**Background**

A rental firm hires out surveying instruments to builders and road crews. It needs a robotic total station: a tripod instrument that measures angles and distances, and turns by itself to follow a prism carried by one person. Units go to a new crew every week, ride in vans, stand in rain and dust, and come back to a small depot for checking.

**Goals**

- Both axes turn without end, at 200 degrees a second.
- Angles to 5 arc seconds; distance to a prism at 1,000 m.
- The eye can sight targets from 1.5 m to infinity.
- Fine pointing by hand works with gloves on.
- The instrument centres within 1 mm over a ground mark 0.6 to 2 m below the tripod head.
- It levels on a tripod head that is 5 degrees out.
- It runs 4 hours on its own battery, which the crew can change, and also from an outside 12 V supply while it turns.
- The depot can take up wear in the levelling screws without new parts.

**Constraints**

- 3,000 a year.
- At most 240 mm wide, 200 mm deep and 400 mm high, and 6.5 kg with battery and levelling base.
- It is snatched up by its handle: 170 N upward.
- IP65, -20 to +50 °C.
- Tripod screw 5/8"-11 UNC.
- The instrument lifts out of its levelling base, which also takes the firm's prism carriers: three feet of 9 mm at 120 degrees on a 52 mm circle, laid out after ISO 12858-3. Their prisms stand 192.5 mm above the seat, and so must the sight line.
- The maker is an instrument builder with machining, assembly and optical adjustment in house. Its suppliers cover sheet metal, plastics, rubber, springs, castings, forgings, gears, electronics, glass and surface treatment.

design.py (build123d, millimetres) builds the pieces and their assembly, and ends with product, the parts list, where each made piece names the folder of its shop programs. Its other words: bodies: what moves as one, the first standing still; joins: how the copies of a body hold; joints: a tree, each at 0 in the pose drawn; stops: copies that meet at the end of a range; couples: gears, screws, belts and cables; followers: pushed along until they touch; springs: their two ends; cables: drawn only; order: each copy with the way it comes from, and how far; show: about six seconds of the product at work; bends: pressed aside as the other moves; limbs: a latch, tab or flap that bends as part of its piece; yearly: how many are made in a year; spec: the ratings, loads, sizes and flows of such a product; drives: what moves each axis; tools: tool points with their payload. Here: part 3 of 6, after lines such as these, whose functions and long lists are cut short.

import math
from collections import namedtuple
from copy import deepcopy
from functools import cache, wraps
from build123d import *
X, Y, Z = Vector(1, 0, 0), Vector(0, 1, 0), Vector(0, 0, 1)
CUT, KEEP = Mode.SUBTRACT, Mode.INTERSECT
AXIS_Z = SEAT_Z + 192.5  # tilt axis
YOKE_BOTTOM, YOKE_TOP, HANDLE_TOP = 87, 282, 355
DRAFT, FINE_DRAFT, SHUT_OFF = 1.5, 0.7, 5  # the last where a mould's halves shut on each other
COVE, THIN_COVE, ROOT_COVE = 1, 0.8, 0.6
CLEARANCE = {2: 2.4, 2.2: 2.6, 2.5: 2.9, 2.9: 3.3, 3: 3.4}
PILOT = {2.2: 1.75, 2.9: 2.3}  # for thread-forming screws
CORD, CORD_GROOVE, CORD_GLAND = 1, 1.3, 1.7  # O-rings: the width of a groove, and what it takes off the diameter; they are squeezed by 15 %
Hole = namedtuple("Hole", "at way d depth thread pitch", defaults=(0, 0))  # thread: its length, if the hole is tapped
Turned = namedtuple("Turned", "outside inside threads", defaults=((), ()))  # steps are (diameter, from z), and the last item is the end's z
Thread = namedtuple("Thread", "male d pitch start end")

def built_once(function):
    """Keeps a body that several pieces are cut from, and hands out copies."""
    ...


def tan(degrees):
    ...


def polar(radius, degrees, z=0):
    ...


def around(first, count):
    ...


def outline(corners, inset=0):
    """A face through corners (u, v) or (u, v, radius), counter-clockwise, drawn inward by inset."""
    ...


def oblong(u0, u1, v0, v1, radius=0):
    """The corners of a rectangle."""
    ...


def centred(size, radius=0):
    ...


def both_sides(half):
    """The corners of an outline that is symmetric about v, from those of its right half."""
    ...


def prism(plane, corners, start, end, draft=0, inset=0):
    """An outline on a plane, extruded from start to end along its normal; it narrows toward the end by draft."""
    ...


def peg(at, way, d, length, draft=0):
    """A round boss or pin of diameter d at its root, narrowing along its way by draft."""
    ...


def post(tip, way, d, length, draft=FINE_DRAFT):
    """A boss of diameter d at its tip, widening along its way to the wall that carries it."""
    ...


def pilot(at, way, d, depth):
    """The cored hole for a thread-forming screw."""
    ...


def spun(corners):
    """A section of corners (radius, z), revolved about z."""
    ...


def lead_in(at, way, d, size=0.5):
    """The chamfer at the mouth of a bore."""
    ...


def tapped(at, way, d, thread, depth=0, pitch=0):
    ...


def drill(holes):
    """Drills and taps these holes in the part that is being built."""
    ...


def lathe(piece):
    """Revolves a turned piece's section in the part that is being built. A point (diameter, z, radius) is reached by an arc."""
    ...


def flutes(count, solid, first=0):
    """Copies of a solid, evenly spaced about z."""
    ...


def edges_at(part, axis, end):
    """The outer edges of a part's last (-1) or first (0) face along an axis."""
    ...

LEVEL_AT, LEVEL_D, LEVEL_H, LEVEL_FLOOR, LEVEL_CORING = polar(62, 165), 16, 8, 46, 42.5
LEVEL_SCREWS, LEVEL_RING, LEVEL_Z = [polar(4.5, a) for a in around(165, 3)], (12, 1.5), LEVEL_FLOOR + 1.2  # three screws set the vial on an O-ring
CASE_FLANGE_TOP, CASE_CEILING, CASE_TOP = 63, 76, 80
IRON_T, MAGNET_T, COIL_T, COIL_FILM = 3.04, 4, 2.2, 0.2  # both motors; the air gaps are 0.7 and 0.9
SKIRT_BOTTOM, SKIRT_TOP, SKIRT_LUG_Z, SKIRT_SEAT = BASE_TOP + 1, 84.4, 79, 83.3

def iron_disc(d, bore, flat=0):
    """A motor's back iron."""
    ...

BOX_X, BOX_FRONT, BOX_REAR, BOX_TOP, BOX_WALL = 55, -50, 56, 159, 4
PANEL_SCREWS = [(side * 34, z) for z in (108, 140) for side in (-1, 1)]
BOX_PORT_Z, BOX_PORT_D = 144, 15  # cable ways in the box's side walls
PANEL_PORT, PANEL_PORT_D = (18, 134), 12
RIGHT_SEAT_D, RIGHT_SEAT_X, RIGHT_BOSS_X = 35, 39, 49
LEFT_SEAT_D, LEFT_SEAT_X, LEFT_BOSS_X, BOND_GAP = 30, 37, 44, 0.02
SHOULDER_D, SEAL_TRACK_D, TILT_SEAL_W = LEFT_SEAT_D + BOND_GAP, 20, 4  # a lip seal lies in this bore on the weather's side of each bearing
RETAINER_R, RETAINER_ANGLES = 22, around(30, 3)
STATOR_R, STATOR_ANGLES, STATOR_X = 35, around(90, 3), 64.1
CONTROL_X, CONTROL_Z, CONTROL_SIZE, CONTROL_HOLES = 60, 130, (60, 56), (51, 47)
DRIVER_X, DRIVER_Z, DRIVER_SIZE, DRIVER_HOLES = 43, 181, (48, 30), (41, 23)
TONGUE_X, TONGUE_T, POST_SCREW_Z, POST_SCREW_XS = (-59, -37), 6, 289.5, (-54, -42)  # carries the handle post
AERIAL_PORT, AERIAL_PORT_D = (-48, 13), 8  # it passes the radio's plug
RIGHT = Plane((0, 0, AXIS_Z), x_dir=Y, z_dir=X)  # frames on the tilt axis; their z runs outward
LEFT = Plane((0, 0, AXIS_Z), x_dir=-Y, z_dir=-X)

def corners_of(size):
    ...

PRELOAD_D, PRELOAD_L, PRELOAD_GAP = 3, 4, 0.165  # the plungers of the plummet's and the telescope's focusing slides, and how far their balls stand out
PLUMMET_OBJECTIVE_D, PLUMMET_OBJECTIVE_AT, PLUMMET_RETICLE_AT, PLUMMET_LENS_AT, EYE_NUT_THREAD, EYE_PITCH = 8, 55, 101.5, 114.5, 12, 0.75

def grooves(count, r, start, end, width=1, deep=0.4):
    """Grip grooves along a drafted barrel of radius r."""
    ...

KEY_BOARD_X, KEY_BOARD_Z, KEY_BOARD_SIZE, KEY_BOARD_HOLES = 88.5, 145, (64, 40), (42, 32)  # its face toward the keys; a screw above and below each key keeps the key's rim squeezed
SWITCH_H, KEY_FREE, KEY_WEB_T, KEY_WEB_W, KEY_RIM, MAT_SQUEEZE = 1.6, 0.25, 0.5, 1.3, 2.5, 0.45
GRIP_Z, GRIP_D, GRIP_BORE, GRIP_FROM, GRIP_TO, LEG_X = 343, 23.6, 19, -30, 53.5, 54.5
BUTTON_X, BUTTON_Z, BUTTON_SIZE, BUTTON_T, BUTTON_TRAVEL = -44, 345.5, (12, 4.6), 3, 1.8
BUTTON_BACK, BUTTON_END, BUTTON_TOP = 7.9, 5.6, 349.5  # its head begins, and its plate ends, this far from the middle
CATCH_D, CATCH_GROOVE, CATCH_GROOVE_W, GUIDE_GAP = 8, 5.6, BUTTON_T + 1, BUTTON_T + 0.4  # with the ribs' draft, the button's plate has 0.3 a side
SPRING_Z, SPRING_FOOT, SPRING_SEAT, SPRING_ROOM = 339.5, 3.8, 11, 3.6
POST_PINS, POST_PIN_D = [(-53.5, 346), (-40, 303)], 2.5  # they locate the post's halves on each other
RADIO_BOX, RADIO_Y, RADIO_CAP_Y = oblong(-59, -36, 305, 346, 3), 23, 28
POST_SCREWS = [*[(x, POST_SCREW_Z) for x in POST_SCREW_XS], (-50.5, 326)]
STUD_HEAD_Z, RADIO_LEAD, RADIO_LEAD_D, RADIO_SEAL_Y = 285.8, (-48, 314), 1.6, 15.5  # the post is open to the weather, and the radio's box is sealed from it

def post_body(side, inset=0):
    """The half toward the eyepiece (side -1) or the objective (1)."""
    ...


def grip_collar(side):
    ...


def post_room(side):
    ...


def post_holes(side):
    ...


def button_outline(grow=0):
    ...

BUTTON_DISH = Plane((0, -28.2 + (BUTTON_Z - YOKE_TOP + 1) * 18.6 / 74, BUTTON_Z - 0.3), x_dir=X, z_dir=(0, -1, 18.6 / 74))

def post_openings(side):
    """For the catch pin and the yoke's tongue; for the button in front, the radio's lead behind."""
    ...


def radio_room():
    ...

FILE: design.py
@built_once
def post_moulding(side):
    with BuildPart() as half:
        add(post_body(side))
        add(grip_collar(side))
        if side < 0:
            label = Plane((0, -28.2 + (295 - YOKE_TOP + 1) * 18.6 / 74, 295), x_dir=X, z_dir=(0, -1, 18.6 / 74 + 0.025))
            add(prism(label, oblong(-59.4, -33.8, -1.5, 58, 4.5), -1, 2.4, 35))  # a pad that runs up round the button
            add(prism(label, oblong(-55.5, -37.5, 4, 32, 1), 2.1, 3), mode=CUT)  # the label's recess
            add(prism(BUTTON_DISH, [(x, z - BUTTON_Z, r) for x, z, r in button_outline(2)], 1.6, 0, 35), mode=CUT)  # a dish for the thumb
        else:
            add(prism(Plane.XZ, RADIO_BOX, -5, -RADIO_Y, 0.6) - radio_room())
        add(post_room(side), mode=CUT)
        add(post_openings(side), mode=CUT)
        if side > 0:
            for x, z in POST_SCREWS:
                start = TONGUE_T / 2 * (z == POST_SCREW_Z)
                add([post((x, start + 2.5, z), Y, 6.2, 30, 0.6), peg((x, -1, z), Y, CLEARANCE[2.9], 9)], mode=CUT)
            add(peg((RADIO_LEAD[0], 12, RADIO_LEAD[1]), Y, AERIAL_PORT_D, 11), mode=CUT)
            add([tool for x, z in POST_PINS for tool in (peg((x, 0, z), Y, POST_PIN_D + 0.1, 4.5, FINE_DRAFT), lead_in((x, 0, z), Y, POST_PIN_D, 0.3))], mode=CUT)
        else:
            add([peg((x, 0, z), Y, POST_PIN_D, 3.5, FINE_DRAFT) for x, z in POST_PINS])
    return half.part


def post_half(side):
    with BuildPart() as half:
        add(post_moulding(side))
        drill(post_holes(side))
    return half.part


def make_post_front():
    return post_half(-1)


def make_post_rear():
    return post_half(1)


def make_radio_cap():
    with BuildPart() as cap:
        add(prism(Plane.XZ, RADIO_BOX, -RADIO_Y, -RADIO_CAP_Y, DRAFT, inset=0.2))
        fillet(edges_at(cap, Axis.Y, -1), 1.2)
        add(prism(Plane.XZ, RADIO_BOX, -RADIO_Y + 1, -RADIO_CAP_Y + 1.8, DRAFT, inset=2.2), mode=CUT)
    return cap.part


def make_release_button():
    """Its plate lies in the catch pin's groove until it is pushed."""
    with BuildPart() as button:
        add(prism(Plane.YZ, oblong(-8, BUTTON_END, 336.2, BUTTON_TOP, 1.5), BUTTON_X - BUTTON_T / 2, BUTTON_X + BUTTON_T / 2))
        add(prism(Plane.XZ, button_outline(), BUTTON_BACK, 14.2))
        add(prism(Plane.YZ, oblong(SPRING_FOOT, BUTTON_END + 1, SPRING_Z - SPRING_ROOM / 2, SPRING_Z + SPRING_ROOM / 2), -50, -40), mode=CUT)  # the spring's seat
        reach = CATCH_D / 2 + 0.2
        add(prism(Plane.YZ, oblong(-reach - BUTTON_TRAVEL, CATCH_GROOVE / 2, GRIP_Z - reach, GRIP_Z + reach, reach - 0.1), -50, -40), mode=CUT)
    return button.part


# ---------------------------------------------------------------- Control panel: drawn in its own plane, z out of the face
PANEL_LEAN = 23
PANEL = Plane((0, -88.7, 116.5), x_dir=X, z_dir=(0, -1, tan(PANEL_LEAN)))
PANEL_LEFT, PANEL_STEP, PANEL_RIGHT, PANEL_HALF, PANEL_HIGH = -61.5, 42, 92.5, 46.5, 54
PANEL_OUTLINE = [(PANEL_LEFT, -PANEL_HALF, 5), (PANEL_RIGHT, -PANEL_HALF, 5), (PANEL_RIGHT, PANEL_HIGH, 5), (PANEL_STEP, PANEL_HIGH, 4), (PANEL_STEP, PANEL_HALF, 1), (PANEL_LEFT, PANEL_HALF, 5)]
PANEL_SEAM, PANEL_BACK, PANEL_WALL, KEYS_FACE = -10.5, -17, 2.2, 0.7
PANEL_GASKET_T, PANEL_SQUEEZE = 1.5, 0.55  # sponge round the rim and under the trunk
PANEL_RIM = PANEL_SEAM - PANEL_GASKET_T + PANEL_SQUEEZE  # of the back
SCREEN_AT, SCREEN_WINDOW, SCREEN_SIZE = (-7.5, 0), (95, 57.5), (102, 67, 4.6)  # 4.3 inch module
SCREEN_GASKET_T, SCREEN_SQUEEZE = 1.5, 0.5  # sponge, which takes about 50 N
SCREEN_TOP = -PANEL_WALL - SCREEN_GASKET_T + SCREEN_SQUEEZE
DISPLAY_TOP = SCREEN_TOP - SCREEN_SIZE[2]  # the display board holds the screen
BEZEL_SCREWS = [(-56.8, 41.7), (37.5, 41.7), (86, 48.8), (-56.8, -41.7), (37.5, -41.7), (86, -41.7)]
BEZEL_SEAT = -4.6
KEY_X, KEY_Y, KEY_PITCH, KEY_D, KEY_TOP = 54, 40, (11.3, 9.1), 7.2, 2.4
ROUND_KEYS = [(KEY_X + c * KEY_PITCH[0], KEY_Y - r * KEY_PITCH[1]) for r in range(7) for c in range(3 if r < 6 else 1)]
ENTER_AT, ENTER_SIZE, SENSOR_AT, ARROWS_AT, ARROW_R = (54.5, -33.7), 10.4, (KEY_X, -23), (71.5, -22), 7.2
ARROW_KEY = [(-2.4, -2.8, 1), (2.4, -5.6, 1.4), (2.4, 5.6, 1.4), (-2.4, 2.8, 1)]
MAT_OUTLINE = [(46.5, -42, 5), (83.5, -42, 8), (83.5, 46, 5), (46.5, 46, 5)]
# The key mat seals by a bead round its edge; the rest of it is not squeezed. Screws tie the keypad board to the bezel, three beside the window and one at the far edge, so the bead can't part them
MAT_SEAT, KEYPAD_TOP, BEAD_W, BEAD_SQUEEZE = KEYS_FACE - PANEL_WALL, -5.5, 0.8, 0.4  # the bezel's inner face, and the keypad board's
MAT_TOP, MAT_WEB_T, MAT_WEB_W, KEYPAD_BOSS_D = MAT_SEAT - 0.1, 0.5, 1.4, 4.4
KEYPAD_EAR_AT = (86.2, KEY_Y - 4 * KEY_PITCH[1])
KEYPAD_SCREWS = [*[(46.4, KEY_Y - row * KEY_PITCH[1]) for row in (1.5, 4.5, 7)], KEYPAD_EAR_AT]
KEYPAD_POSTS = [*[(KEY_X + c * KEY_PITCH[0], KEY_Y - r * KEY_PITCH[1]) for c, r in ((0.5, 0.5), (1.5, 3.5), (0.5, 5.5), (1.5, 8.4))],
                (50, -37), (50, 42.5), *[(80, y) for y in (-37, -16, 3, 22, 42.5)]]
KEY_LIGHTS = [(KEY_X + c * KEY_PITCH[0], KEY_Y - r * KEY_PITCH[1]) for c, r in ((1.5, 0.5), (0.5, 2.5), (1.5, 1.5), (1.5, 4.5), (0.5, 4.5))] + [ARROWS_AT]
DISPLAY_SIZE, DISPLAY_HOLES = (86, 82), (72, 75)
TRUNK, TRUNK_WALL = oblong(-46, 46, -9, 44, 5), 3  # reaches from the panel's back to the yoke
# The trunk's foot stands on the yoke. Its gasket runs round the cable port and the screws, in a groove whose flanks lean more than the panel does, so that the mould draws
TRUNK_SEAL, TRUNK_SEAL_W, TRUNK_GROOVE_W, TRUNK_GROOVE_LEAN = oblong(-40.5, 40.5, 101, 144.5, 4), 2.4, 3.8, 30  # its middle line: (x, z, radius)
TRUNK_GROOVE = PANEL_GASKET_T - PANEL_SQUEEZE
BOARD_T = 1.6


def key_faces(grow=0):
    """The outlines of all 24 keys."""
    faces = [Face(Wire.make_circle(KEY_D / 2 + grow)).moved(Location(at)) for at in ROUND_KEYS]
    faces.append(outline(oblong(-ENTER_SIZE / 2, ENTER_SIZE / 2, -ENTER_SIZE / 2, ENTER_SIZE / 2, 2.8), -grow).moved(Location(ENTER_AT)))
    return faces + [outline(ARROW_KEY, -grow).moved(Location(Vector(ARROWS_AT) + polar(ARROW_R, a), a)) for a in around(0, 4)]


KEY_PLACES = [*ROUND_KEYS, ENTER_AT, *[tuple(Vector(ARROWS_AT) + polar(ARROW_R, a))[:2] for a in around(0, 4)]]


@built_once
def bezel_body(inset=0):
    def roof(face, crease, x0, x1):
        return prism(Plane.YZ, [(-60, -20), (70, -20), (70, face - (70 - crease) * tan(14)), (crease, face), (-37, face), (-60, face - 23 * tan(5))], x0, x1, inset=inset)

    with BuildPart() as body:
        add([roof(0, 35.5, -70, 100), roof(KEYS_FACE, 45, PANEL_STEP + 1.5 + inset, 100)])
        add(prism(Plane.XY, PANEL_OUTLINE, PANEL_SEAM - bool(inset), 2, 2, inset=inset), mode=KEEP)
        for at, way in (((PANEL_RIGHT - 4, 0, KEYS_FACE), (1, 0, 0.8)), ((PANEL_LEFT + 1.8, 0, 0), (-1, 0, 0.8)), ((0, -PANEL_HALF + 1.6, -0.7), (0, -1, 0.8))):  # bevelled edges
            split(bisect_by=Plane(at, z_dir=way).offset(-inset), keep=Keep.BOTTOM)
    return body.part


@built_once
def bezel_room():
    with BuildPart() as room:
        add(bezel_body(PANEL_WALL))
        fillet(room.edges().filter_by(Axis.Y).filter_by_position(Axis.X, PANEL_RIGHT - 6, PANEL_RIGHT).sort_by(Axis.Z)[-1], 2 * COVE)
        add([post((x, y, BEZEL_SEAT - 2), Z, 8.4, 9, 1) for x, y in BEZEL_SCREWS], mode=CUT)
        fillet(room.edges().filter_by(Axis.X).filter_by_position(Axis.Y, 0, 60).filter_by_position(Axis.Z, -5, -3), COVE)  # along the upper wall
        seat = prism(Plane.XY, MAT_OUTLINE, KEYPAD_TOP, MAT_SEAT, 2, inset=-0.5)  # flat, for the mat
        add(seat.fillet(ROOT_COVE, edges_at(seat, Axis.Z, -1)))
        add([post((x, y, KEYPAD_TOP), Z, KEYPAD_BOSS_D, 5, 1) for x, y in KEYPAD_SCREWS], mode=CUT)
        add([peg((x, y, KEYPAD_TOP - 1), Z, PILOT[2.2], 6.45) for x, y in KEYPAD_SCREWS])
        add([post((x, y, DISPLAY_TOP), Z, 4.4, 8, 1) for x, y in display_screws()], mode=CUT)
        add([peg((x, y, DISPLAY_TOP - 1), Z, PILOT[2.2], 6.5) for x, y in display_screws()])
    return room.part


def display_screws():
    return [(SCREEN_AT[0] + x, y) for x, y in corners_of(DISPLAY_HOLES)]

def make_panel_bezel():
    w, h = SCREEN_WINDOW
    with BuildPart() as bezel:
        add(bezel_body())
        add(prism(Plane.XY, centred((ENTER_SIZE, ENTER_SIZE), 2.8), 0, KEYS_FACE + 0.8, 15, inset=-1.5).moved(Location(ENTER_AT)))  # guards round the enter key and between the arrows
        add([guard.moved(Location(ARROWS_AT)) for guard in flutes(4, prism(Plane.XY, oblong(8.6, 11.2, -1.6, 1.6, 1), 0, KEYS_FACE + 0.8, 15), 45)])
        add(bezel_room(), mode=CUT)
        add(prism(Plane.XY, oblong(SCREEN_AT[0] - w / 2, SCREEN_AT[0] + w / 2, -h / 2, h / 2, 2), 0.5, -3, 20, inset=-1), mode=CUT)
        add([prism(Plane.XY, face, -2, 2) for face in key_faces(0.25)], mode=CUT)
        add([tool for x, y in BEZEL_SCREWS for tool in (post((x, y, BEZEL_SEAT), Z, 5.2, 7, 1), peg((x, y, -9), Z, CLEARANCE[2.2], 6))], mode=CUT)
        add(peg((*SENSOR_AT, -2), Z, 2.6, 4), mode=CUT)  # the light sensor looks through
        add(prism(Plane.XY, oblong(-2.6, 2.6, -2.6, 2.6), KEYS_FACE + 0.1, KEYS_FACE - 0.7, 45).moved(Location(ARROWS_AT)), mode=CUT)
    return bezel.part


def mat_face(inset=0):
    """The key mat's outline, notched round the bezel's bosses."""
    with BuildSketch() as face:
        add(outline(MAT_OUTLINE, inset))
        with Locations(*KEYPAD_SCREWS):
            Circle(KEYPAD_BOSS_D / 2 + 0.3 + inset, mode=CUT)
    return face.face()


def make_keypad():
    web = MAT_TOP - MAT_WEB_T
    with BuildPart() as keypad:
        add(prism(Plane.XY, mat_face(), KEYPAD_TOP, MAT_TOP))
        add(prism(Plane.XY, (mat_face(0.2) - mat_face(0.2 + BEAD_W)).face(), MAT_TOP, MAT_SEAT + BEAD_SQUEEZE))
        for face in key_faces():
            key = prism(Plane.XY, face, web, KEY_TOP)
            add(key.fillet(0.6, edges_at(key, Axis.Z, -1)))
        add([prism(Plane.XY, face, KEYPAD_TOP, web) for face in key_faces(MAT_WEB_W)], mode=CUT)  # it leaves the webs
        add([peg((x, y, web), -Z, 3.4, web - KEYPAD_TOP - SWITCH_H - KEY_FREE, 8) for x, y in KEY_PLACES])  # they press the switches
        add(peg((*SENSOR_AT, KEYPAD_TOP), Z, 2.3, KEYS_FACE - KEYPAD_TOP))  # light pipe
        add([prism(Plane.XY, oblong(x - 1.5, x + 1.5, y - 0.8, y + 0.8), KEYPAD_TOP, KEYPAD_TOP + 1) for x, y in [*KEY_LIGHTS, SENSOR_AT]], mode=CUT)  # over the LEDs and the light sensor
    return keypad.part


def make_screen_gasket():
    (w, h), (inner_w, inner_h) = SCREEN_SIZE[:2], SCREEN_WINDOW
    with BuildPart() as gasket:
        with BuildSketch():
            RectangleRounded(w - 1, h - 1, 1)
            RectangleRounded(inner_w + 1, inner_h + 1, 1, mode=CUT)
        extrude(amount=SCREEN_GASKET_T)
    return gasket.part


YOKE_FACE = Plane(PANEL.to_local_coords(Vector(0, BOX_FRONT, 0)), x_dir=X, z_dir=PANEL.to_local_coords(PANEL.origin - Y))  # the trunk's foot, in the panel's frame


def on_yoke_face(x, z, lift=0):
    return YOKE_FACE.from_local_coords((x, z, lift))


PANEL_BACK_HOLES = [Hole(on_yoke_face(x, z), YOKE_FACE.z_dir, CLEARANCE[3], TRUNK_WALL + 0.5) for x, z in PANEL_SCREWS]


@built_once
def panel_back_body(inset=0):
    with BuildPart() as body:
        add(prism(Plane.XY, PANEL_OUTLINE, PANEL_RIM + bool(inset), PANEL_BACK + inset, 2, inset=inset))
        fillet(edges_at(body, Axis.Z, 0), COVE if inset else 2.5)
        add(prism(Plane.XY, TRUNK, PANEL_BACK + 3, -60, DRAFT, inset=inset))
        split(bisect_by=YOKE_FACE.offset(TRUNK_WALL if inset else 0))
        if inset:
            fillet(body.faces().filter_by(YOKE_FACE)[0].edges(), COVE)
        else:
            fillet([edge for edge in body.edges() if abs(edge.center().Z - PANEL_BACK) < 0.1 and abs(edge.center().X) < TRUNK[1][0] + 1 and TRUNK[0][1] - 1 < edge.center().Y < TRUNK[2][1] + 1], COVE)
    return body.part


@built_once
def panel_back_room():
    with BuildPart() as room:
        add(panel_back_body(PANEL_WALL))
        for x, y in BEZEL_SCREWS:
            add(post((x, y, BEZEL_SEAT - 2), -Z, 4.8, 30, 1), mode=CUT)
        add([post((x, y, KEYPAD_TOP - BOARD_T), -Z, 4, 12, 1) for x, y in KEYPAD_POSTS], mode=CUT)
    return room.part


def trunk_groove():
    outer, inner = (prism(YOKE_FACE, TRUNK_SEAL, 0, TRUNK_GROOVE, side * TRUNK_GROOVE_LEAN, inset=-side * TRUNK_GROOVE_W / 2) for side in (1, -1))
    return outer - inner


@built_once
def panel_back_moulding():
    with BuildPart() as back:
        add(panel_back_body())
        add([post((x, y, BEZEL_SEAT - 2), -Z, 4.8, 5, 1) for x, y in BEZEL_SCREWS])
        add([post((x, y, KEYPAD_TOP - BOARD_T), -Z, 4, 8, 1) for x, y in KEYPAD_POSTS])  # they bear the keypad board
        add([panel_back_room(), trunk_groove()], mode=CUT)
        add([pilot((x, y, BEZEL_SEAT - 2), -Z, 2.2, 8.2) for x, y in BEZEL_SCREWS], mode=CUT)
        add(peg(on_yoke_face(*PANEL_PORT) + Z * 8, -Z, PANEL_PORT_D, 14, 1), mode=CUT)
    return back.part


def make_panel_back():
    with BuildPart() as back:
        add(panel_back_moulding())
        drill(PANEL_BACK_HOLES)
    return back.part


def make_panel_gasket():
    with BuildPart() as gasket:
        with BuildSketch():
            add(outline(PANEL_OUTLINE))
            add(outline(PANEL_OUTLINE, PANEL_WALL - 0.1), mode=CUT)
        extrude(amount=PANEL_GASKET_T)
    return gasket.part


def make_trunk_gasket():
    with BuildPart() as gasket:
        with BuildSketch():
            add(outline(TRUNK_SEAL, -TRUNK_SEAL_W / 2))
            add(outline(TRUNK_SEAL, TRUNK_SEAL_W / 2), mode=CUT)
        extrude(amount=PANEL_GASKET_T)
    return gasket.part


# ---------------------------------------------------------------- Telescope: drawn about the crossing of the axes, the eyepiece toward -y
TELESCOPE = Location((0, 0, AXIS_Z))
SIGHT = Plane((0, 0, AXIS_Z), x_dir=X, z_dir=Y)  # turned pieces on the sight line; their z is the telescope's y
CORE_X, CORE_Y, CORE_Z, CORE_WAIST, CORE_WALL = 31.2, 44.5, 28, 21, 4.2
CORE_PLAN = oblong(-CORE_X, CORE_X, -CORE_Y, CORE_Y, 5.5)
CORE_SEAM = [(-60, CORE_Z), (-39, CORE_Z), (-19, CORE_WAIST), (19, CORE_WAIST), (39, CORE_Z), (60, CORE_Z)]  # (y, z)
CORE_FACE, CORE_PAD, CORE_BOSS_X = 43.8, 27, 22.6  # the machined ends; the trunnions' seats, which are sunk in a boss in each side
WEB_FACE, WEB_FRONT, WEB_STOCK, WEB_HOLE_D = -15, -10.7, 0.5, 16  # both faces are machined: the focus barrel stands on one, the splitter on the other
WEB_FACE_D, WEB_FRONT_SIZE, WEB_FRONT_CORNER = 41.6, (32.8, 25), 5
SHELL_SCREWS, SHELL_SCREW_SEAT = (51, 79.4), CORE_Z + 2.6
SCOPE_BOARD_Z, SCOPE_BOARD_SIZE, SCOPE_BOARD_HOLES = 35, (55, 56), (49, 48)
MODULE_POSTS, MODULE_Z, PAD_STOCK = both_sides([(16, -13), (23.7, 14)]), CORE_Z, 0.4  # their ends are machined
TRUNNION_PILOT, TRUNNION_SCREW_R, TRUNNION_ANGLES, TRUNNION_FLANGE, TRUNNION_BORE, JOURNAL_D = 14, 12.4, around(45, 4), CORE_PAD + 3, 10, 17  # the bore passes a six-way plug
TILT_THREAD, TILT_FLAT, TILT_IRON_X, TILT_MOTOR_D, TILT_MOTOR_BORE, TILT_COIL_SIDE = 16, 7, 54, 58, 28, 4
TILT_DISC_X, TILT_DISC_D, TILT_FLAT_X = 45.5, 56, 52.5
OBJECTIVE_THREAD, OBJECTIVE_BACK, OBJECTIVE_END, LENS_D, LENS_SEAT, LENS_EDGE, APERTURE = 44, 37.5, 70, 40, 53, 7, 38
# Each module sends from its nose, square to the sight line, into a launch prism of its own; the two are cemented on a clear plate behind the objective, square to its edges.
# The plate lies in a pocket that is milled in two ribs of the core, and is cemented against one wall: the core that carries the modules also clocks their prisms.
# The splitter has two crossed dichroic faces: one turns the returning red down to the distance meter, the other the infrared up to the tracker, and the rest goes on to the eye
SPLITTER, LAUNCH_PRISM, LAUNCH_PLATE, LAUNCH_CORNER, LAUNCH_PLATE_T, LAUNCH_SEAT, LAUNCH_PLAY = 20, 5, (36, 32), 7, 2, 32, 0.02
LAUNCH_ROOM = 0.3  # at the pocket's other walls
LAUNCH_POCKET = (-LAUNCH_PLATE[0] / 2 - LAUNCH_PLAY, LAUNCH_PLATE[0] / 2 + LAUNCH_ROOM, -(LAUNCH_PLATE[1] + LAUNCH_ROOM) / 2, (LAUNCH_PLATE[1] + LAUNCH_ROOM) / 2)
LAUNCH_X, LAUNCH_Y = LAUNCH_PRISM / 2, LAUNCH_SEAT - LAUNCH_PRISM / 2
# Objective f 86, focus lens f -18: infinity is sharp with the lens 3.6 forward, 1.3 m with it 3.6 back. Together they make f 267, and 30 x with the eyepiece's f 9.
# The lens cell slides in a reamed barrel on the web, and a plunger presses it on the two edges of its flat with 4 N, thirty times its weight.
# The helicoid only pushes it along, by a pin that floats in the nut. The barrel also carries the prism housing with the reticle, so all that sets the sight line is metal
SLEEVE_D, HELICOID_D, HELICOID_PITCH, FOCUS_TRAVEL = 42, 36, 3, 4
SLEEVE_NOSE_D, SLEEVE_NOSE_Y = 40.4, -38.5  # past its bearing, the sleeve is turned down to clear the core's cast posts
BARREL_D, BARREL_BORE, BARREL_END, BARREL_FLANGE, BARREL_SPIGOT_D, BARREL_SPIGOT_END = 27.5, 19, -39.5, -19, 22, -13
BARREL_SCREWS = [polar(16, a + side * 30) for a in around(0, 2) for side in (-1, 1)]
CELL_BACK, CELL_FRONT, CELL_FLAT, FOCUS_LENS_D, FOCUS_LENS_Y = -35, -17.5, 7.8, 13, -29.9
FOCUS_PIN_Y, FOCUS_PIN_L, FOCUS_SLOT_W, FOCUS_SLOT_END, PRELOAD_Y = -32, 10, 2.381, -27.5, -26
HOUSING_D, HOUSING_FRONT, HOUSING_FLANGE, HOUSING_END, HOUSING_SEAT, HOUSING_WELL_D = 37, -38.3, -52, -57, -54.8, 4.763
HOUSING_SCREWS = [polar(11.6, a) for a in (-115, 0, 115)]
PRISM_POCKET, PRISM_CORNER, PRISM_FLOOR = (-14.5, 4.5, -8, 8), 3.5, -53.6
SLEEVE_SEAL_Y, HOUSING_SEAL_Y, EYE_SEAL_Y, WAVE_HIGH = -42.6, -47.6, -64.6, 1
RING_D, RING_BACK, RING_FRONT, RING_RIBS = 61.4, -48, -60, 36
SLEEVE_END, SLEEVE_RIM_D, RING_WEB, RING_SCREWS = HOUSING_FLANGE + WAVE_HIGH, 53.4, 2.2, [polar(24.2, a) for a in around(0, 3)]  # the ring is screwed on, under the end plate
PLATE_D, PLATE_FACE, PLATE_SCREWS = 55, -60, [(1.5, side * 13.4) for side in (-1, 1)]
EYE_X, EYE_FLANGE_D, EYE_BORE, EYE_PILOT, EYE_THREAD, EYE_FRONT = -7, 25.6, 12.1, 14, 20, -70.8
# A dowel clocks the eyepiece tube; two cone-point screws bear on the edge of a groove in its pilot, and draw its flange home on sealant
EYE_DOWEL_AT, EYE_GROOVE, EYE_LOCK_Y, EYE_LOCK_ANGLES = polar(10.2, 45, HOUSING_END), (-55.9, -54.8), -55.2, (145, 215)
RETICLE_D, RETICLE_T, RETICLE_SEAT, RETICLE_SCREW_Y = 11, 2.6, -57.8, -59.1  # four screws set the cross-hair; with the end plate and the focus ring off, they lie open all round
SHELL = [(20, 31.1, 44.5, 5.5), (30, 30.7, 43.9, 5.7), (40, 29.8, 41.7, 6.2), (50, 28.4, 37.8, 7)]  # z, half width, half length, corner
SHELL_TOP, SHELL_EDGE, SHELL_WALL = 58.5, 8, 2
SHELL_GASKET_T, SHELL_LIFT = 1, 0.72  # the gasket, free and squeezed
GUIDE_LIGHT = (14, 16)  # width and height of its window
SIGHT_L, SIGHT_W, SIGHT_H, SIGHT_SCREW = 28, 7, 7.5, (-7, -4)
SIGHT_PIN, SIGHT_PIN_D, SIGHT_PIN_L = (0, 10), 2.5, 1.5  # a rough sight is set about this pin, and its screw then holds it


def trunnion(shoulder, journal_end, end):
    return Turned(((TRUNNION_PILOT - 0.02, CORE_PAD - 2.5), (29.4, CORE_PAD), (SEAL_TRACK_D, TRUNNION_FLANGE), (JOURNAL_D + 0.01, shoulder), (14.8, journal_end), (TILT_THREAD, journal_end + 1.3), end),
                  ((TRUNNION_BORE, CORE_PAD - 2.5), end), [Thread(True, TILT_THREAD, 0.75, journal_end + 1.3, end)])


MOTOR_TRUNNION = trunnion(RIGHT_SEAT_X, TILT_FLAT_X, 60.6)
ENCODER_TRUNNION = trunnion(LEFT_SEAT_X, LEFT_BOSS_X - 0.6, 48.6)
TRUNNION_HOLES = [Hole(polar(TRUNNION_SCREW_R, a, CORE_PAD), Z, CLEARANCE[2.5], 4) for a in TRUNNION_ANGLES]
TRUNNION_DOWEL = Hole(Vector(TRUNNION_SCREW_R, 0, TRUNNION_FLANGE), -Z, 2, 4.5)
ROTOR_SPACER = Turned(((22, RIGHT_BOSS_X), TILT_IRON_X), ((JOURNAL_D + 0.1, RIGHT_BOSS_X), TILT_IRON_X))
DISC_HUB = Turned([(21, LEFT_BOSS_X), (34, LEFT_BOSS_X + 0.6), (34, TILT_DISC_X), (25.95, TILT_DISC_X), (25.95, 48.3), (25.35, 48.6)], ((TILT_THREAD, LEFT_BOSS_X), 48.6),
                  [Thread(False, TILT_THREAD, 0.75, LEFT_BOSS_X, 48.6)])
DISC_HUB_HOLES = [Hole(polar(10.5, a, 48.6), -Z, 2, 2) for a in around(0, 2)]  # for a pin spanner
OBJECTIVE_CELL = Turned(((OBJECTIVE_THREAD, OBJECTIVE_BACK), (42.8, CORE_FACE - 1.2), (48, CORE_FACE), OBJECTIVE_END),
                        ((APERTURE, OBJECTIVE_BACK), (LENS_D + 0.05, LENS_SEAT), (42.3, LENS_SEAT + LENS_EDGE - 1.5), (42, LENS_SEAT + LENS_EDGE), OBJECTIVE_END),
                        [Thread(True, OBJECTIVE_THREAD, 0.75, OBJECTIVE_BACK, CORE_FACE - 1.2), Thread(False, 42, 0.75, LENS_SEAT + LENS_EDGE, OBJECTIVE_END)])
LENS_RING = Turned(((42, LENS_SEAT + LENS_EDGE), LENS_SEAT + LENS_EDGE + 4), ((APERTURE, LENS_SEAT + LENS_EDGE), LENS_SEAT + LENS_EDGE + 4),
                   [Thread(True, 42, 0.75, LENS_SEAT + LENS_EDGE, LENS_SEAT + LENS_EDGE + 4)])
FOCUS_SLEEVE = Turned(((SLEEVE_RIM_D, SLEEVE_END), (46, RING_BACK), (SLEEVE_D - 0.06, -CORE_FACE), (SLEEVE_D - CORD_GLAND, SLEEVE_SEAL_Y), (SLEEVE_D - 0.06, SLEEVE_SEAL_Y + CORD_GROOVE),
                       (SLEEVE_NOSE_D, SLEEVE_NOSE_Y), -19.2), ((HOUSING_D, SLEEVE_END), (HELICOID_D, -35), -19.2), [Thread(False, HELICOID_D, HELICOID_PITCH, -35, -19.2)])
FOCUS_SLEEVE_HOLES = [tapped(at + Z * SLEEVE_END, Z, 2, 3.2, 3.2) for at in RING_SCREWS]
NUT_BACK, NUT_FRONT = HOUSING_FRONT + FOCUS_TRAVEL, BARREL_FLANGE - FOCUS_TRAVEL
FOCUS_NUT = Turned(((HELICOID_D, NUT_BACK), NUT_FRONT), ((BARREL_D + 0.2, NUT_BACK), NUT_FRONT), [Thread(True, HELICOID_D, HELICOID_PITCH, NUT_BACK, NUT_FRONT)])
FOCUS_NUT_HOLES = [Hole(Vector(0, HELICOID_D / 2, FOCUS_PIN_Y), -Y, 2.05, 5)]
FOCUS_BARREL = Turned(((BARREL_D, BARREL_END), (41, BARREL_FLANGE), (BARREL_SPIGOT_D - 0.02, WEB_FACE), BARREL_SPIGOT_END), ((BARREL_BORE, BARREL_END), BARREL_SPIGOT_END))
BARREL_HOLES = [*[tapped(at + Z * WEB_FACE, -Z, 2.5, 4.5, 4.5) for at in BARREL_SCREWS], *[tapped(at + Z * BARREL_END, Z, 2, 5.5) for at in HOUSING_SCREWS]]
BARREL_PLUNGER = Hole(Vector(BARREL_D / 2, 0, PRELOAD_Y), -X, PRELOAD_D, 5.5)
LENS_CELL = Turned(((BARREL_BORE - 0.03, CELL_BACK), CELL_FRONT), ((10, CELL_BACK), (FOCUS_LENS_D + 0.05, FOCUS_LENS_Y), CELL_FRONT))
CELL_PIN = Hole(Vector(0, BARREL_BORE / 2, FOCUS_PIN_Y), -Y, 2, 5.5)
PRISM_HOUSING = Turned(((42.6, HOUSING_END), (HOUSING_D - 0.06, HOUSING_FLANGE), (HOUSING_D - CORD_GLAND, HOUSING_SEAL_Y), (HOUSING_D - 0.06, HOUSING_SEAL_Y + CORD_GROOVE), HOUSING_FRONT))
EYE_LOCK_HOLES = [tapped(X * EYE_X + polar(15.2, a, EYE_LOCK_Y), -polar(1, a), 2, 8.6, 8.6) for a in EYE_LOCK_ANGLES]
HOUSING_HOLES = [*[Hole(at + Z * HOUSING_SEAT, Z, CLEARANCE[2], 16) for at in HOUSING_SCREWS], *[tapped((*at, HOUSING_END), Z, 2, 5.5) for at in PLATE_SCREWS], *EYE_LOCK_HOLES,
                 Hole(X * EYE_X + EYE_DOWEL_AT, Z, 2.2, 2.1)]
EYE_SEAT, EYE_DOWEL_HOLE = Hole(Vector(EYE_X, 0, HOUSING_END), Z, EYE_PILOT, 4.5), Hole(EYE_DOWEL_AT, -Z, 2, 4)
EYEPIECE_TUBE = Turned(((EYE_THREAD, -68.6), (18.6, -64.2), (EYE_FLANGE_D, -63), (EYE_PILOT - 0.03, HOUSING_END), (12.4, EYE_GROOVE[0]), (EYE_PILOT - 0.03, EYE_GROOVE[1]), -53.8),
                       ((EYE_BORE, -68.6), (8, RETICLE_SEAT), -53.8), [Thread(True, EYE_THREAD, EYE_PITCH, -68.6, -64.2)])
RETICLE_HOLES = [tapped(polar(EYE_FLANGE_D / 2, a, RETICLE_SCREW_Y), -polar(1, a), 2, 7.2, 7.2) for a in around(0, 4)]
DIOPTRE_RING = Turned([(22.6, EYE_FRONT), (23.6, EYE_FRONT + 0.5), (23.6, -63.9), (23, -63.6)],
                      [(16.9, EYE_FRONT), (16.3, EYE_FRONT + 0.3), (8.2, EYE_FRONT + 0.3), (7, EYE_FRONT + 0.9), (7, EYE_FRONT + 1.4), (20.3, EYE_FRONT + 1.4), (20.3, -67.6), (EYE_THREAD, -67.6), (EYE_THREAD, -63.6)],
                      [Thread(False, EYE_THREAD, EYE_PITCH, -67.6, -63.6)])
CORE_SIDE_HOLES = [tapped(frame.from_local_coords(polar(TRUNNION_SCREW_R, a, CORE_PAD)) - Z * AXIS_Z, -frame.z_dir, 2.5, 6.5, 6.5) for frame in (RIGHT, LEFT) for a in TRUNNION_ANGLES]
SHELL_HOLES = [tapped((x, y, side * CORE_Z), -Z * side, 2.5, 6.5) for side in (1, -1) for x, y in corners_of(SHELL_SCREWS)]
SCOPE_BOARD_TAPS = [tapped((x, y, side * SCOPE_BOARD_Z), -Z * side, 2.5, 5.5) for side in (1, -1) for x, y in corners_of(SCOPE_BOARD_HOLES)]
MODULE_HOLES = [tapped((x, y, side * MODULE_Z), -Z * side, 2.5, 5.5) for side in (1, -1) for x, y in MODULE_POSTS]
WEB_HOLES = [Hole(Vector(at.X, WEB_FACE, at.Y), Y, CLEARANCE[2.5], 5) for at in BARREL_SCREWS]
OBJECTIVE_HOLE = tapped((0, CORE_FACE, 0), -Y, OBJECTIVE_THREAD, 7, 7, 0.75)
CORE_DOWEL_HOLES = [Hole(frame.from_local_coords((TRUNNION_SCREW_R, 0, CORE_PAD)) - Z * AXIS_Z, -frame.z_dir, 2.1, 2.3) for frame in (RIGHT, LEFT)]
CORE_HOLES = [*CORE_SIDE_HOLES, *CORE_DOWEL_HOLES, *SHELL_HOLES, *SCOPE_BOARD_TAPS, *MODULE_HOLES, *WEB_HOLES]


def over_seam(lift=0):
    return prism(Plane.YZ, [(y, z + lift) for y, z in CORE_SEAM] + [(60, 80), (-60, 80)], -50, 50)


def core_bores():
    return [peg((0, CORE_Y, 0), -Y, OBJECTIVE_THREAD - 1.2, 7.5, 2.5), peg((0, -CORE_Y, 0), Y, SLEEVE_D - 0.4, 5.5, 3)]


@built_once
def core_casting():
    with BuildPart() as core:
        add(prism(Plane.XY, CORE_PLAN, 0, CORE_Z + 1, FINE_DRAFT))
        add(prism(Plane.XY, CORE_PLAN, CORE_Z + 2, 0, 1.2, inset=CORE_WALL), mode=CUT)
        add(prism(Plane.XY, oblong(-25, 25, OBJECTIVE_BACK + 0.2, CORE_Y - 2), 0, CORE_Z + 1, 1.2))  # for the objective's thread
        add([post((x, y, CORE_Z + 1), -Z, 6, CORE_Z + 1, 1) for x, y in corners_of(SHELL_SCREWS)])
        add(over_seam(), mode=CUT)
        add(prism(Plane.XY, oblong(-27, 27, WEB_FACE - WEB_STOCK, WEB_FRONT + WEB_STOCK), 0, 19, 1))
        add([post((x, y, SCOPE_BOARD_Z), -Z, 5.4, SCOPE_BOARD_Z, 1.1) for x, y in corners_of(SCOPE_BOARD_HOLES)])
        add([prism(Plane.XY, oblong(*sorted((x, math.copysign(CORE_X - 2, x))), y - 3, y + 3), 0, CORE_WAIST, 1.5) for x, y in corners_of(SCOPE_BOARD_HOLES)])  # they join the posts to the walls
        add([post((x, y, MODULE_Z + PAD_STOCK), -Z, 5.6, MODULE_Z + PAD_STOCK, 1) for x, y in MODULE_POSTS])
        add([prism(Plane.XY, oblong(*sorted((x, math.copysign(CORE_X - 2, x))), y - 2.5, y + 2.5), 0, CORE_WAIST, 1.5) for x, y in MODULE_POSTS if y > 0])
        add(flutes(2, prism(Plane.XY, oblong(CORE_BOSS_X, CORE_X - 2, -22, 22), 0, 19, 1.5)))  # behind the trunnions' seats
        rib = (LAUNCH_PLATE[0] / 2 - 1.4, CORE_X - 2)
        add([prism(Plane.XY, oblong(*sorted(side * x for x in rib), LAUNCH_SEAT - 2.2, LAUNCH_SEAT + 2.3), 0, 14, 1.5) for side in (-1, 1)])  # for the launch plate; the barrel's screws pass between them
        mirror(about=Plane.XY)
        add(core_bores(), mode=CUT)
    return core.part


def make_telescope_core():
    with BuildPart() as core:
        add(core_casting())
        for side in (-1, 1):
            pad = X * side * CORE_PAD
            add([peg(pad, X * side, 31, CORE_X - CORE_PAD + 1), peg(pad, -X * side, TRUNNION_PILOT, 6.4), lead_in(pad, -X * side, TRUNNION_PILOT), peg((0, side * CORE_FACE, 0), Y * side, 49, 2)], mode=CUT)
            add([peg((x, y, side * MODULE_Z), Z * side, 6, 1) for x, y in MODULE_POSTS], mode=CUT)
        add([peg((0, CORE_Y, 0), -Y, OBJECTIVE_THREAD, 7.5), peg((0, -CORE_Y, 0), Y, SLEEVE_D, 6.5), lead_in((0, -CORE_FACE, 0), Y, SLEEVE_D)], mode=CUT)
        add([peg(Y * WEB_FACE, -Y, WEB_FACE_D, 3), peg(Y * WEB_FACE, Y, WEB_HOLE_D, 6), peg(Y * WEB_FACE, Y, BARREL_SPIGOT_D, BARREL_SPIGOT_END - WEB_FACE + 0.2)], mode=CUT)
        add(prism(Plane.XZ, centred(WEB_FRONT_SIZE, WEB_FRONT_CORNER), -WEB_FRONT, -WEB_FRONT - 3), mode=CUT)
        add(prism(Plane.XZ, oblong(*LAUNCH_POCKET, LAUNCH_CORNER), -LAUNCH_SEAT, -LAUNCH_SEAT - 3), mode=CUT)
        drill(CORE_HOLES)
    return core.part


@built_once
def shell_body(inset=0):
    z, x, y, corner = SHELL[-1]
    rounding = [(z + (SHELL_TOP - z) * math.sin(t) / math.sin(1.5), x - 1.2 * math.sin(t) - (SHELL_EDGE - 3) * (1 - math.cos(t)), y - 3 * math.sin(t) - SHELL_EDGE * (1 - math.cos(t)), corner + t)
                for t in (0.375, 0.75, 1.125, 1.5)]
    squash = lambda h: h - 1 if inset and h == SHELL[0][0] else h if h <= z else z + (h - z) * (SHELL_TOP - inset - z) / (SHELL_TOP - z)
    with BuildPart() as body:
        for rows in (SHELL, SHELL[-1:] + rounding):
            loft([outline(oblong(-x, x, -y, y, r), inset).moved(Location((0, 0, squash(h)))) for h, x, y, r in rows])
    return body.part


@built_once
def shell_room():
    with BuildPart() as room:
        add(shell_body(SHELL_WALL))
        add([post((x, y, CORE_Z - 2), Z, 8.4, 34, 0.6) for x, y in corners_of(SHELL_SCREWS)], mode=CUT)
        add([post((*SIGHT_SCREW, 52), Z, 4.8, 8), post((*SIGHT_PIN, 55.2), Z, 5.4, 5)], mode=CUT)
    return room.part


def corner_scoop(x, y):
    """Opens a screw's well toward the cover's corner."""
    way = polar(1, math.copysign(90 - math.copysign(33, x), y))
    return prism(Plane((x, y, 0), x_dir=Z.cross(way), z_dir=way), both_sides([(2.5, SHELL_SCREW_SEAT + 2, 2.4), (3, SHELL_TOP)]), 0, 8, -2)


def light_window(inset=0):
    w, h = GUIDE_LIGHT
    return prism(Plane.XZ, both_sides([(w / 2 + 0.5, 20), (w / 2 + 0.2, CORE_Z + h + 0.2, 2)]), -46, -34, inset=inset)


def telescope_cover(guide_light):
    with BuildPart() as cover:
        add(shell_body())
        add(over_seam(SHELL_LIFT), mode=KEEP)
        add(shell_room(), mode=CUT)
        add([tool for x, y in corners_of(SHELL_SCREWS) for tool in (post((x, y, SHELL_SCREW_SEAT), Z, 5.6, 30, 0.6), peg((x, y, 26), Z, CLEARANCE[2.5], 6))], mode=CUT)
        add([corner_scoop(x, y) for x, y in corners_of(SHELL_SCREWS)], mode=CUT)
        add([peg((*SIGHT_SCREW, SHELL_TOP + 1), -Z, PILOT[2.2], 6.5), peg((*SIGHT_PIN, SHELL_TOP), -Z, SIGHT_PIN_D + 0.1, SIGHT_PIN_L + 0.3, DRAFT)], mode=CUT)
        if guide_light:
            add(light_window(), mode=CUT)
    return cover.part


def make_upper_cover():
    return telescope_cover(True)


def make_lower_cover():
    return telescope_cover(False)


def make_telescope_gasket():
    low = (SHELL_LIFT - SHELL_GASKET_T) / 2
    rim = oblong(0.5 - CORE_X, CORE_X - 0.5, 0.6 - CORE_Y, CORE_Y - 0.6, 5.5)
    with BuildPart() as gasket:
        with BuildSketch():
            add(outline(rim))
            add(outline(rim, 2.6), mode=CUT)
            with Locations(*corners_of(SHELL_SCREWS)):
                Circle(3.8)
                Circle(CLEARANCE[2.5] / 2, mode=CUT)
        extrude(amount=CORE_Z + 2)
        add(over_seam(low), mode=KEEP)
        add(over_seam(low + SHELL_GASKET_T), mode=CUT)
    return gasket.part


def make_sight():
    """A rough sight, drawn on the cover's top."""
    w, (x, y) = SIGHT_W / 2, SIGHT_SCREW
    with BuildPart() as sight:
        add(prism(Plane.XY, oblong(-w, w, -SIGHT_L / 2, SIGHT_L / 2), 0, SIGHT_H, 1))
        fillet(sight.faces().sort_by(Axis.Z)[-1].edges().filter_by(Axis.Y), 0.8)
        add([prism(Plane.XY, oblong(-w - 0.3, w + 0.3, 2.5 - SIGHT_L / 2, SIGHT_L / 2 - 1), 0, 2.6, 1), prism(Plane.XY, oblong(x - 3, 0, y - 3, y + 3, 2.5), 0, 2, 1)])
        add(peg((*SIGHT_PIN, 0), -Z, SIGHT_PIN_D, SIGHT_PIN_L, DRAFT))
        chamfer(edges_at(sight, Axis.Z, 0), 0.4)
        add([*sight_bore(), peg((x, y, 0), Z, CLEARANCE[2.2], 2)], mode=CUT)
    return sight.part


def sight_bore():
    return [peg((0, -SIGHT_L / 2, SIGHT_H / 2), Y, 4.4, SIGHT_L, 0.55), peg((0, -SIGHT_L / 2, SIGHT_H / 2), Y, 5.05, 2)]


def make_motor_trunnion():
    with BuildPart() as shaft:
        lathe(MOTOR_TRUNNION)
        add(prism(Plane.XY, oblong(TILT_FLAT, 10, -8, 8), TILT_FLAT_X, 62), mode=CUT)  # drives the magnet disc
        drill([*TRUNNION_HOLES, TRUNNION_DOWEL])
    return shaft.part


def make_encoder_trunnion():
    with BuildPart() as shaft:
        lathe(ENCODER_TRUNNION)
        drill([*TRUNNION_HOLES, TRUNNION_DOWEL])
    return shaft.part


def make_rotor_spacer():
    with BuildPart() as spacer:
        lathe(ROTOR_SPACER)
    return spacer.part


def make_disc_hub():
    with BuildPart() as hub:
        lathe(DISC_HUB)
        drill(DISC_HUB_HOLES)
    return hub.part


def make_tilt_magnet_disc():
    return iron_disc(TILT_MOTOR_D, TILT_THREAD + 0.2, flat=TILT_FLAT + 0.1)


CAPSULE_SCREW_R, CAPSULE_ANGLES, COIL_LEADS_AT = 9.5, around(90, 3), polar(15.5, 270)  # tilt slip ring
BUSH_HOLE, BUSH_L = 5, 2.5
COIL_PLATE_HOLES = [tapped(polar(CAPSULE_SCREW_R, a, IRON_T), -Z, 2, 4, 4) for a in CAPSULE_ANGLES]


@built_once
def coil_plate_blank():
    with BuildPart() as plate:
        with BuildSketch():
            Circle(TILT_MOTOR_D / 2 + 0.5)
            with PolarLocations(STATOR_R - 6, 3, STATOR_ANGLES[0]):
                SlotCenterToCenter(12, 7.4)
            with PolarLocations(STATOR_R, 3, STATOR_ANGLES[0]):
                Circle(CLEARANCE[3] / 2, mode=CUT)
            Circle(5.5, mode=CUT)
            with Locations(COIL_LEADS_AT):
                Circle(BUSH_HOLE / 2, mode=CUT)
            add(outline(oblong(-1.3, 1.3, COIL_LEADS_AT.Y, 0)), mode=CUT)  # the coil's plug goes through the middle, and its lead along this slit
        extrude(amount=IRON_T)
    return plate.part


def make_tilt_coil_plate():
    with BuildPart() as plate:
        add(coil_plate_blank())
        drill(COIL_PLATE_HOLES)
    return plate.part


RETAINER_T = 1.52


def make_bearing_retainer():
    with BuildPart() as ring:
        with BuildSketch():
            Circle(RETAINER_R + 4)
            Circle(RIGHT_SEAT_D / 2 - 2, mode=CUT)
            with PolarLocations(RETAINER_R, 3, RETAINER_ANGLES[0]):
                Circle(CLEARANCE[2.5] / 2, mode=CUT)
        extrude(amount=RETAINER_T)
    return ring.part


def make_objective_cell():
    with BuildPart() as cell:
        lathe(OBJECTIVE_CELL)
    return cell.part


KEYWAY_D, KEYWAY_L, KEYWAY_PLACES = 1.587, 1.2, [polar(APERTURE / 2 + 0.2, a, LENS_SEAT + LENS_EDGE + 4) for a in around(0, 2)]  # for a lens spanner


def make_lens_ring():
    with BuildPart() as ring:
        lathe(LENS_RING)
        add([peg(at, -Z, KEYWAY_D, KEYWAY_L) for at in KEYWAY_PLACES], mode=CUT)
    return ring.part


def make_focus_sleeve():
    with BuildPart() as sleeve:
        lathe(FOCUS_SLEEVE)
        drill(FOCUS_SLEEVE_HOLES)
    return sleeve.part


def make_focus_barrel():
    with BuildPart() as barrel:
        lathe(FOCUS_BARREL)
        slot = oblong(-FOCUS_SLOT_W / 2, FOCUS_SLOT_W / 2, BARREL_END - 3, FOCUS_SLOT_END + FOCUS_SLOT_W / 2, FOCUS_SLOT_W / 2)
        add(prism(Plane.XZ, slot, -BARREL_D / 2, 1 - BARREL_BORE / 2), mode=CUT)
        drill([*BARREL_HOLES, BARREL_PLUNGER])
    return barrel.part


def make_lens_cell():
    with BuildPart() as cell:
        lathe(LENS_CELL)
        split(bisect_by=Plane.YZ.offset(-CELL_FLAT))
        drill([CELL_PIN])
    return cell.part


def make_focus_nut():
    with BuildPart() as nut:
        lathe(FOCUS_NUT)
        drill(FOCUS_NUT_HOLES)
    return nut.part


def make_prism_housing():
    with BuildPart() as housing:
        lathe(PRISM_HOUSING)
        add([peg(Z * BARREL_END, Z, BARREL_D + 0.02, 2), prism(Plane.XY, oblong(*PRISM_POCKET, PRISM_CORNER), PRISM_FLOOR, HOUSING_FRONT)], mode=CUT)
        add([peg(at + Z * HOUSING_SEAT, -Z, HOUSING_WELL_D, 3) for at in HOUSING_SCREWS], mode=CUT)
        drill([EYE_SEAT, *HOUSING_HOLES])
    return housing.part


def make_focus_ring():
    """Drawn from its back, toward the eye."""
    r, h, seat, bore = RING_D / 2, RING_BACK - RING_FRONT, RING_BACK - SLEEVE_END, SLEEVE_RIM_D / 2 + 0.1
    with BuildPart() as ring:
        add(spun([(bore + 0.1, 0), (r, 0), (r - 0.2, h - 1.6), (r - 1.5, h), (PLATE_D / 2 + 0.4, h), (PLATE_D / 2 + 0.3, seat + RING_WEB, COVE), (21.7, seat + RING_WEB), (21.7, seat),
                  (bore, seat, 0.4)]))  # this corner stays within the sleeve's chamfer
        add(grooves(RING_RIBS, r, -1, h, 2.7, 0.6), mode=CUT)
        add([peg(at, Z, CLEARANCE[2], h) for at in RING_SCREWS], mode=CUT)
    return ring.part

TAB_Z, TAB_T, TAB_STEP, TAB_SIDE = 23.3, 3.4, (10.5, 1), both_sides([(8.5, 0), (3.8, 5.5, 1)])
PLATE_WELL = 1.6


def make_end_plate():
    """A cover, drawn from its back, toward the eye; its y is the telescope's z."""
    h = HOUSING_END - PLATE_FACE
    with BuildPart() as plate:
        add(spun([(0, 0), (PLATE_D / 2, 0), (PLATE_D / 2 - 0.05, h, 0.5), (0, h)]))
        for z in (-TAB_Z, TAB_Z):  # they guard the eyepiece
            add(prism(Plane.XY, oblong(-TAB_STEP[0], TAB_STEP[0], z - TAB_T / 2, z + TAB_T / 2, 1.2), h, h + TAB_STEP[1], 2))
            add(prism(Plane((0, z, h), x_dir=X, z_dir=-Y), TAB_SIDE, -TAB_T / 2, TAB_T / 2) & prism(Plane.XY, oblong(-11, 11, z - TAB_T / 2 + 0.3, z + TAB_T / 2 - 0.3), h, h + 6, 2))
        add([tool for at in PLATE_SCREWS for tool in (peg((*at, h - PLATE_WELL), Z, 4.4, 3), peg((*at, 0), Z, CLEARANCE[2], 3))], mode=CUT)
        add([spun([(14.1, h - 1.1), (15, h - 1.1), (15.1, h), (14, h)]).moved(Pos(EYE_X, 0)), peg((EYE_X, 0, 0), Z, EYE_FLANGE_D + 0.3, h)], mode=CUT)
    return plate.part


def make_eyepiece_tube():
    with BuildPart() as tube:
        lathe(EYEPIECE_TUBE)
        drill([EYE_DOWEL_HOLE, *RETICLE_HOLES])
    return tube.part


FLUTE_D, FLUTE_L, FLUTE_PLACES = 3.175, 5, [polar(13, a, EYE_FRONT) for a in around(0, 12)]


def make_dioptre_ring():
    with BuildPart() as ring:
        lathe(DIOPTRE_RING)
        add([peg(at, Z, FLUTE_D, FLUTE_L) for at in FLUTE_PLACES], mode=CUT)
    return ring.part


# ---------------------------------------------------------------- Circuit boards, bare
Board = namedtuple("Board", "corners holes d plugs")  # plugs: name: (x, y, angle), with True after them on the underside


def notched(size, left, right, floor):
    """A board's outline with a notch for cables in its upper edge."""
    corners = centred(size, 2)
    return [*corners[:3], (right, size[1] / 2, 1), (right, floor, 3), (left, floor, 3), (left, size[1] / 2, 1), corners[3]]


SCOPE_EDGE, SCOPE_END = (size / 2 for size in SCOPE_BOARD_SIZE)
SCOPE_BOARD = both_sides([(SCOPE_EDGE, -SCOPE_END, 2), (SCOPE_EDGE, -5, 1), (16, -5, 2), (16, 9, 2), (SCOPE_EDGE, 9, 1), (SCOPE_EDGE, SCOPE_END, 2)])
KEYPAD_EAR = [(x, KEYPAD_EAR_AT[1] + side * 5, r) for side in (-1, 1) for x, r in ((KEYPAD_EAR_AT[0] + 3.2, 2), (MAT_OUTLINE[1][0], 1))[::side]]
BOARDS = {
    "control": Board(notched(CONTROL_SIZE, 1, 15, BOX_PORT_Z - CONTROL_Z - 7), corners_of(CONTROL_HOLES), 2.7,
                     {"battery": (-11, 22, 0), "tilt": (-26, 12.4, 270), "panel": (-26, -2.4, 270), "radio": (-26, -14.8, 270), "pan": (26, 12.4, 90), "telescope": (26, -2.4, 90),
                      "compensator": (26, -14.8, 90), "keys": (-12.5, -24, 0), "serial": (2, -24, 0), "supply": (15, -22.5, 0)}),
    "driver": Board(centred(DRIVER_SIZE, 2), corners_of(DRIVER_HOLES), 2.7, {"control": (-8, 11, 180), "motor": (9, 11, 180), "head 1": (-9, -11, 0), "head 2": (9, -11, 0)}),
    "key": Board(centred(KEY_BOARD_SIZE, 2), corners_of(KEY_BOARD_HOLES), 2.7,
                 {"control": (-20, -8.5, 0, True), "upper dial": (17, 8.5, 0, True), "lower dial": (17, -8.5, 0, True)}),
    "keypad": Board([(44, -42, 2), MAT_OUTLINE[1], *KEYPAD_EAR, MAT_OUTLINE[2], (44, 46, 2)], KEYPAD_SCREWS, 2.6, {"display": (52, 12.7, 90, True)}),
    "display": Board(centred(DISPLAY_SIZE, 2), corners_of(DISPLAY_HOLES), 2.7, {"control": (-24, 27, 0), "USB A": (-6, 27, 0), "USB mini-B": (8, 27, 0), "keypad": (-37, 14, 90), "screen": (0, -35, 0)}),
    "tracker": Board(SCOPE_BOARD, corners_of(SCOPE_BOARD_HOLES), 2.7, {"yoke": (11.5, -12, 0), "distance": (-11.5, -12, 0), "module": (11.5, 16, 0), "guide light": (-8, 23.5, 0)}),
    "distance": Board(SCOPE_BOARD, corners_of(SCOPE_BOARD_HOLES), 2.7, {"tracker": (11.5, -12, 0), "module": (11.5, 16, 0)}),
}


def board(name):
    corners, holes, d, _ = BOARDS[name]
    with BuildPart() as bare:
        with BuildSketch():
            add(outline(corners))
            with Locations(*holes):
                Circle(d / 2, mode=CUT)
        extrude(amount=BOARD_T)
    return bare.part


def make_control_board():
    return board("control")


def make_driver_board():
    return board("driver")


def make_key_board():
    return board("key")


def make_keypad_board():
    return board("keypad")


def make_display_board():
    return board("display")


def make_tracker_board():
    return board("tracker")


def make_distance_board():
    return board("distance")


# ---------------------------------------------------------------- Bought parts
HEADS = {"cap": {2: (3.8, 2), 2.5: (4.5, 2.5), 3: (5.5, 3)}, "pan": {2: (4, 1.6), 2.2: (4.2, 1.8), 2.5: (5, 2.1), 2.9: (5.5, 2.4)}, "button": {4: (7.6, 2.2)},
         "slotted": {3: (5.7, 1.65)}}  # across, high
KEY_SIZE = {2: 1.5, 2.5: 2, 3: 2, 4: 2.5}  # hexagon sockets


@cache
def make_screw(head, d, length):
    across, high = HEADS[head][d]
    tip = (0.6, 0.8 * d) if d in PILOT else (0.75 * d, 0.12 * d)
    crown = {"cap": 0.1, "pan": 0.55, "button": 0.84, "slotted": 0.84}[head] * high
    with BuildPart() as screw:
        add(spun([(0, -length), (tip[0] / 2, -length), (d / 2, tip[1] - length), (d / 2, 0), (across / 2, 0), (across / 2, high, crown), (0, high)]))
        with BuildSketch(Plane.XY.offset(high)):
            if head == "pan":
                Rectangle(d, 0.22 * d)
                Rectangle(0.22 * d, d)
            elif head == "slotted":
                Rectangle(across + 1, 0.8)
            else:
                RegularPolygon(KEY_SIZE[d] / 2, 6, major_radius=False)
        extrude(amount=-0.55 * high, mode=CUT)
    return screw.part


def make_countersunk_screw():
    with BuildPart() as screw:
        add(spun([(0, -8), (1.2, -8), (1.5, -7.7), (1.5, -1.86), (3.36, 0), (0, 0)]))
        with BuildSketch():
            RegularPolygon(1, 6, major_radius=False)
        extrude(amount=-1.3, mode=CUT)
    return screw.part


def make_set_screw(d, length, cone=False):
    tip = (0.05 if cone else 0.38) * d
    with BuildPart() as screw:
        add(spun([(0, -length), (tip, -length), (d / 2, d / 2 - tip - length), (d / 2, 0), (0, 0)]))
        with BuildSketch():
            RegularPolygon(d / 4, 6, major_radius=False)
        extrude(amount=-d / 2, mode=CUT)
    return screw.part


def make_ring(d, bore, start, end):
    with BuildPart() as ring:
        add(spun(oblong(bore / 2, d / 2, start, end)))
    return ring.part


def make_block(x, y, z, radius=0.5):
    """A bought module between these (low, high) limits."""
    with BuildPart() as block:
        add(prism(Plane.XY, oblong(*x, *y, radius), *z))
    return block.part


def make_round_level():
    with BuildPart() as vial:
        add(peg((0, 0, 0), Z, LEVEL_D, LEVEL_H))
        add([peg(at, Z, 2, 4) for at in LEVEL_SCREWS], mode=CUT)
    return vial.part


def make_level_ring():
    bore, cord = LEVEL_RING
    with BuildPart() as ring:
        Torus((bore + cord) / 2, cord / 2)
    return ring.part


def make_hexagon_nut(d, flats, high):
    with BuildPart() as nut:
        with BuildSketch():
            RegularPolygon(flats / 2, 6, major_radius=False)
            Circle(d / 2, mode=CUT)
        extrude(amount=high)
    return nut.part


def make_round_nut(d, thread, high):
    with BuildPart() as nut:
        add(make_ring(d, thread, 0, high))
        add(flutes(4, prism(Plane.XY, oblong(d / 2 - 1.5, d, -1.5, 1.5), 0, high)), mode=CUT)
    return nut.part


def make_tilt_seal():
    """Its lip has no spring, and faces the weather."""
    r, track = LEFT_SEAT_D / 2 + 0.1, SEAL_TRACK_D / 2
    with BuildPart() as seal:
        add(spun([(r - 1.3, -TILT_SEAL_W), (r, -TILT_SEAL_W), (r, 0), (track + 1.4, 0), (track - 0.2, -2.6), (track + 0.3, -2.9), (track + 1.8, -1.2), (r - 1.3, -1.2)]))
    return seal.part


def make_pan_seal():
    """A V-ring: it is stretched over the sleeve's flange, and its lip runs under the yoke."""
    with BuildPart() as seal:
        add(spun([(28.6, CASE_TOP), (33, CASE_TOP), (33, CASE_TOP + 1.3), (31.6, CASE_TOP + 1.5), (37.8, SKIRT_SEAT - 0.7), (37.6, SKIRT_SEAT + 0.4), (36.2, SKIRT_SEAT + 0.4), (28.6, CASE_TOP + 2.4)]))
    return seal.part
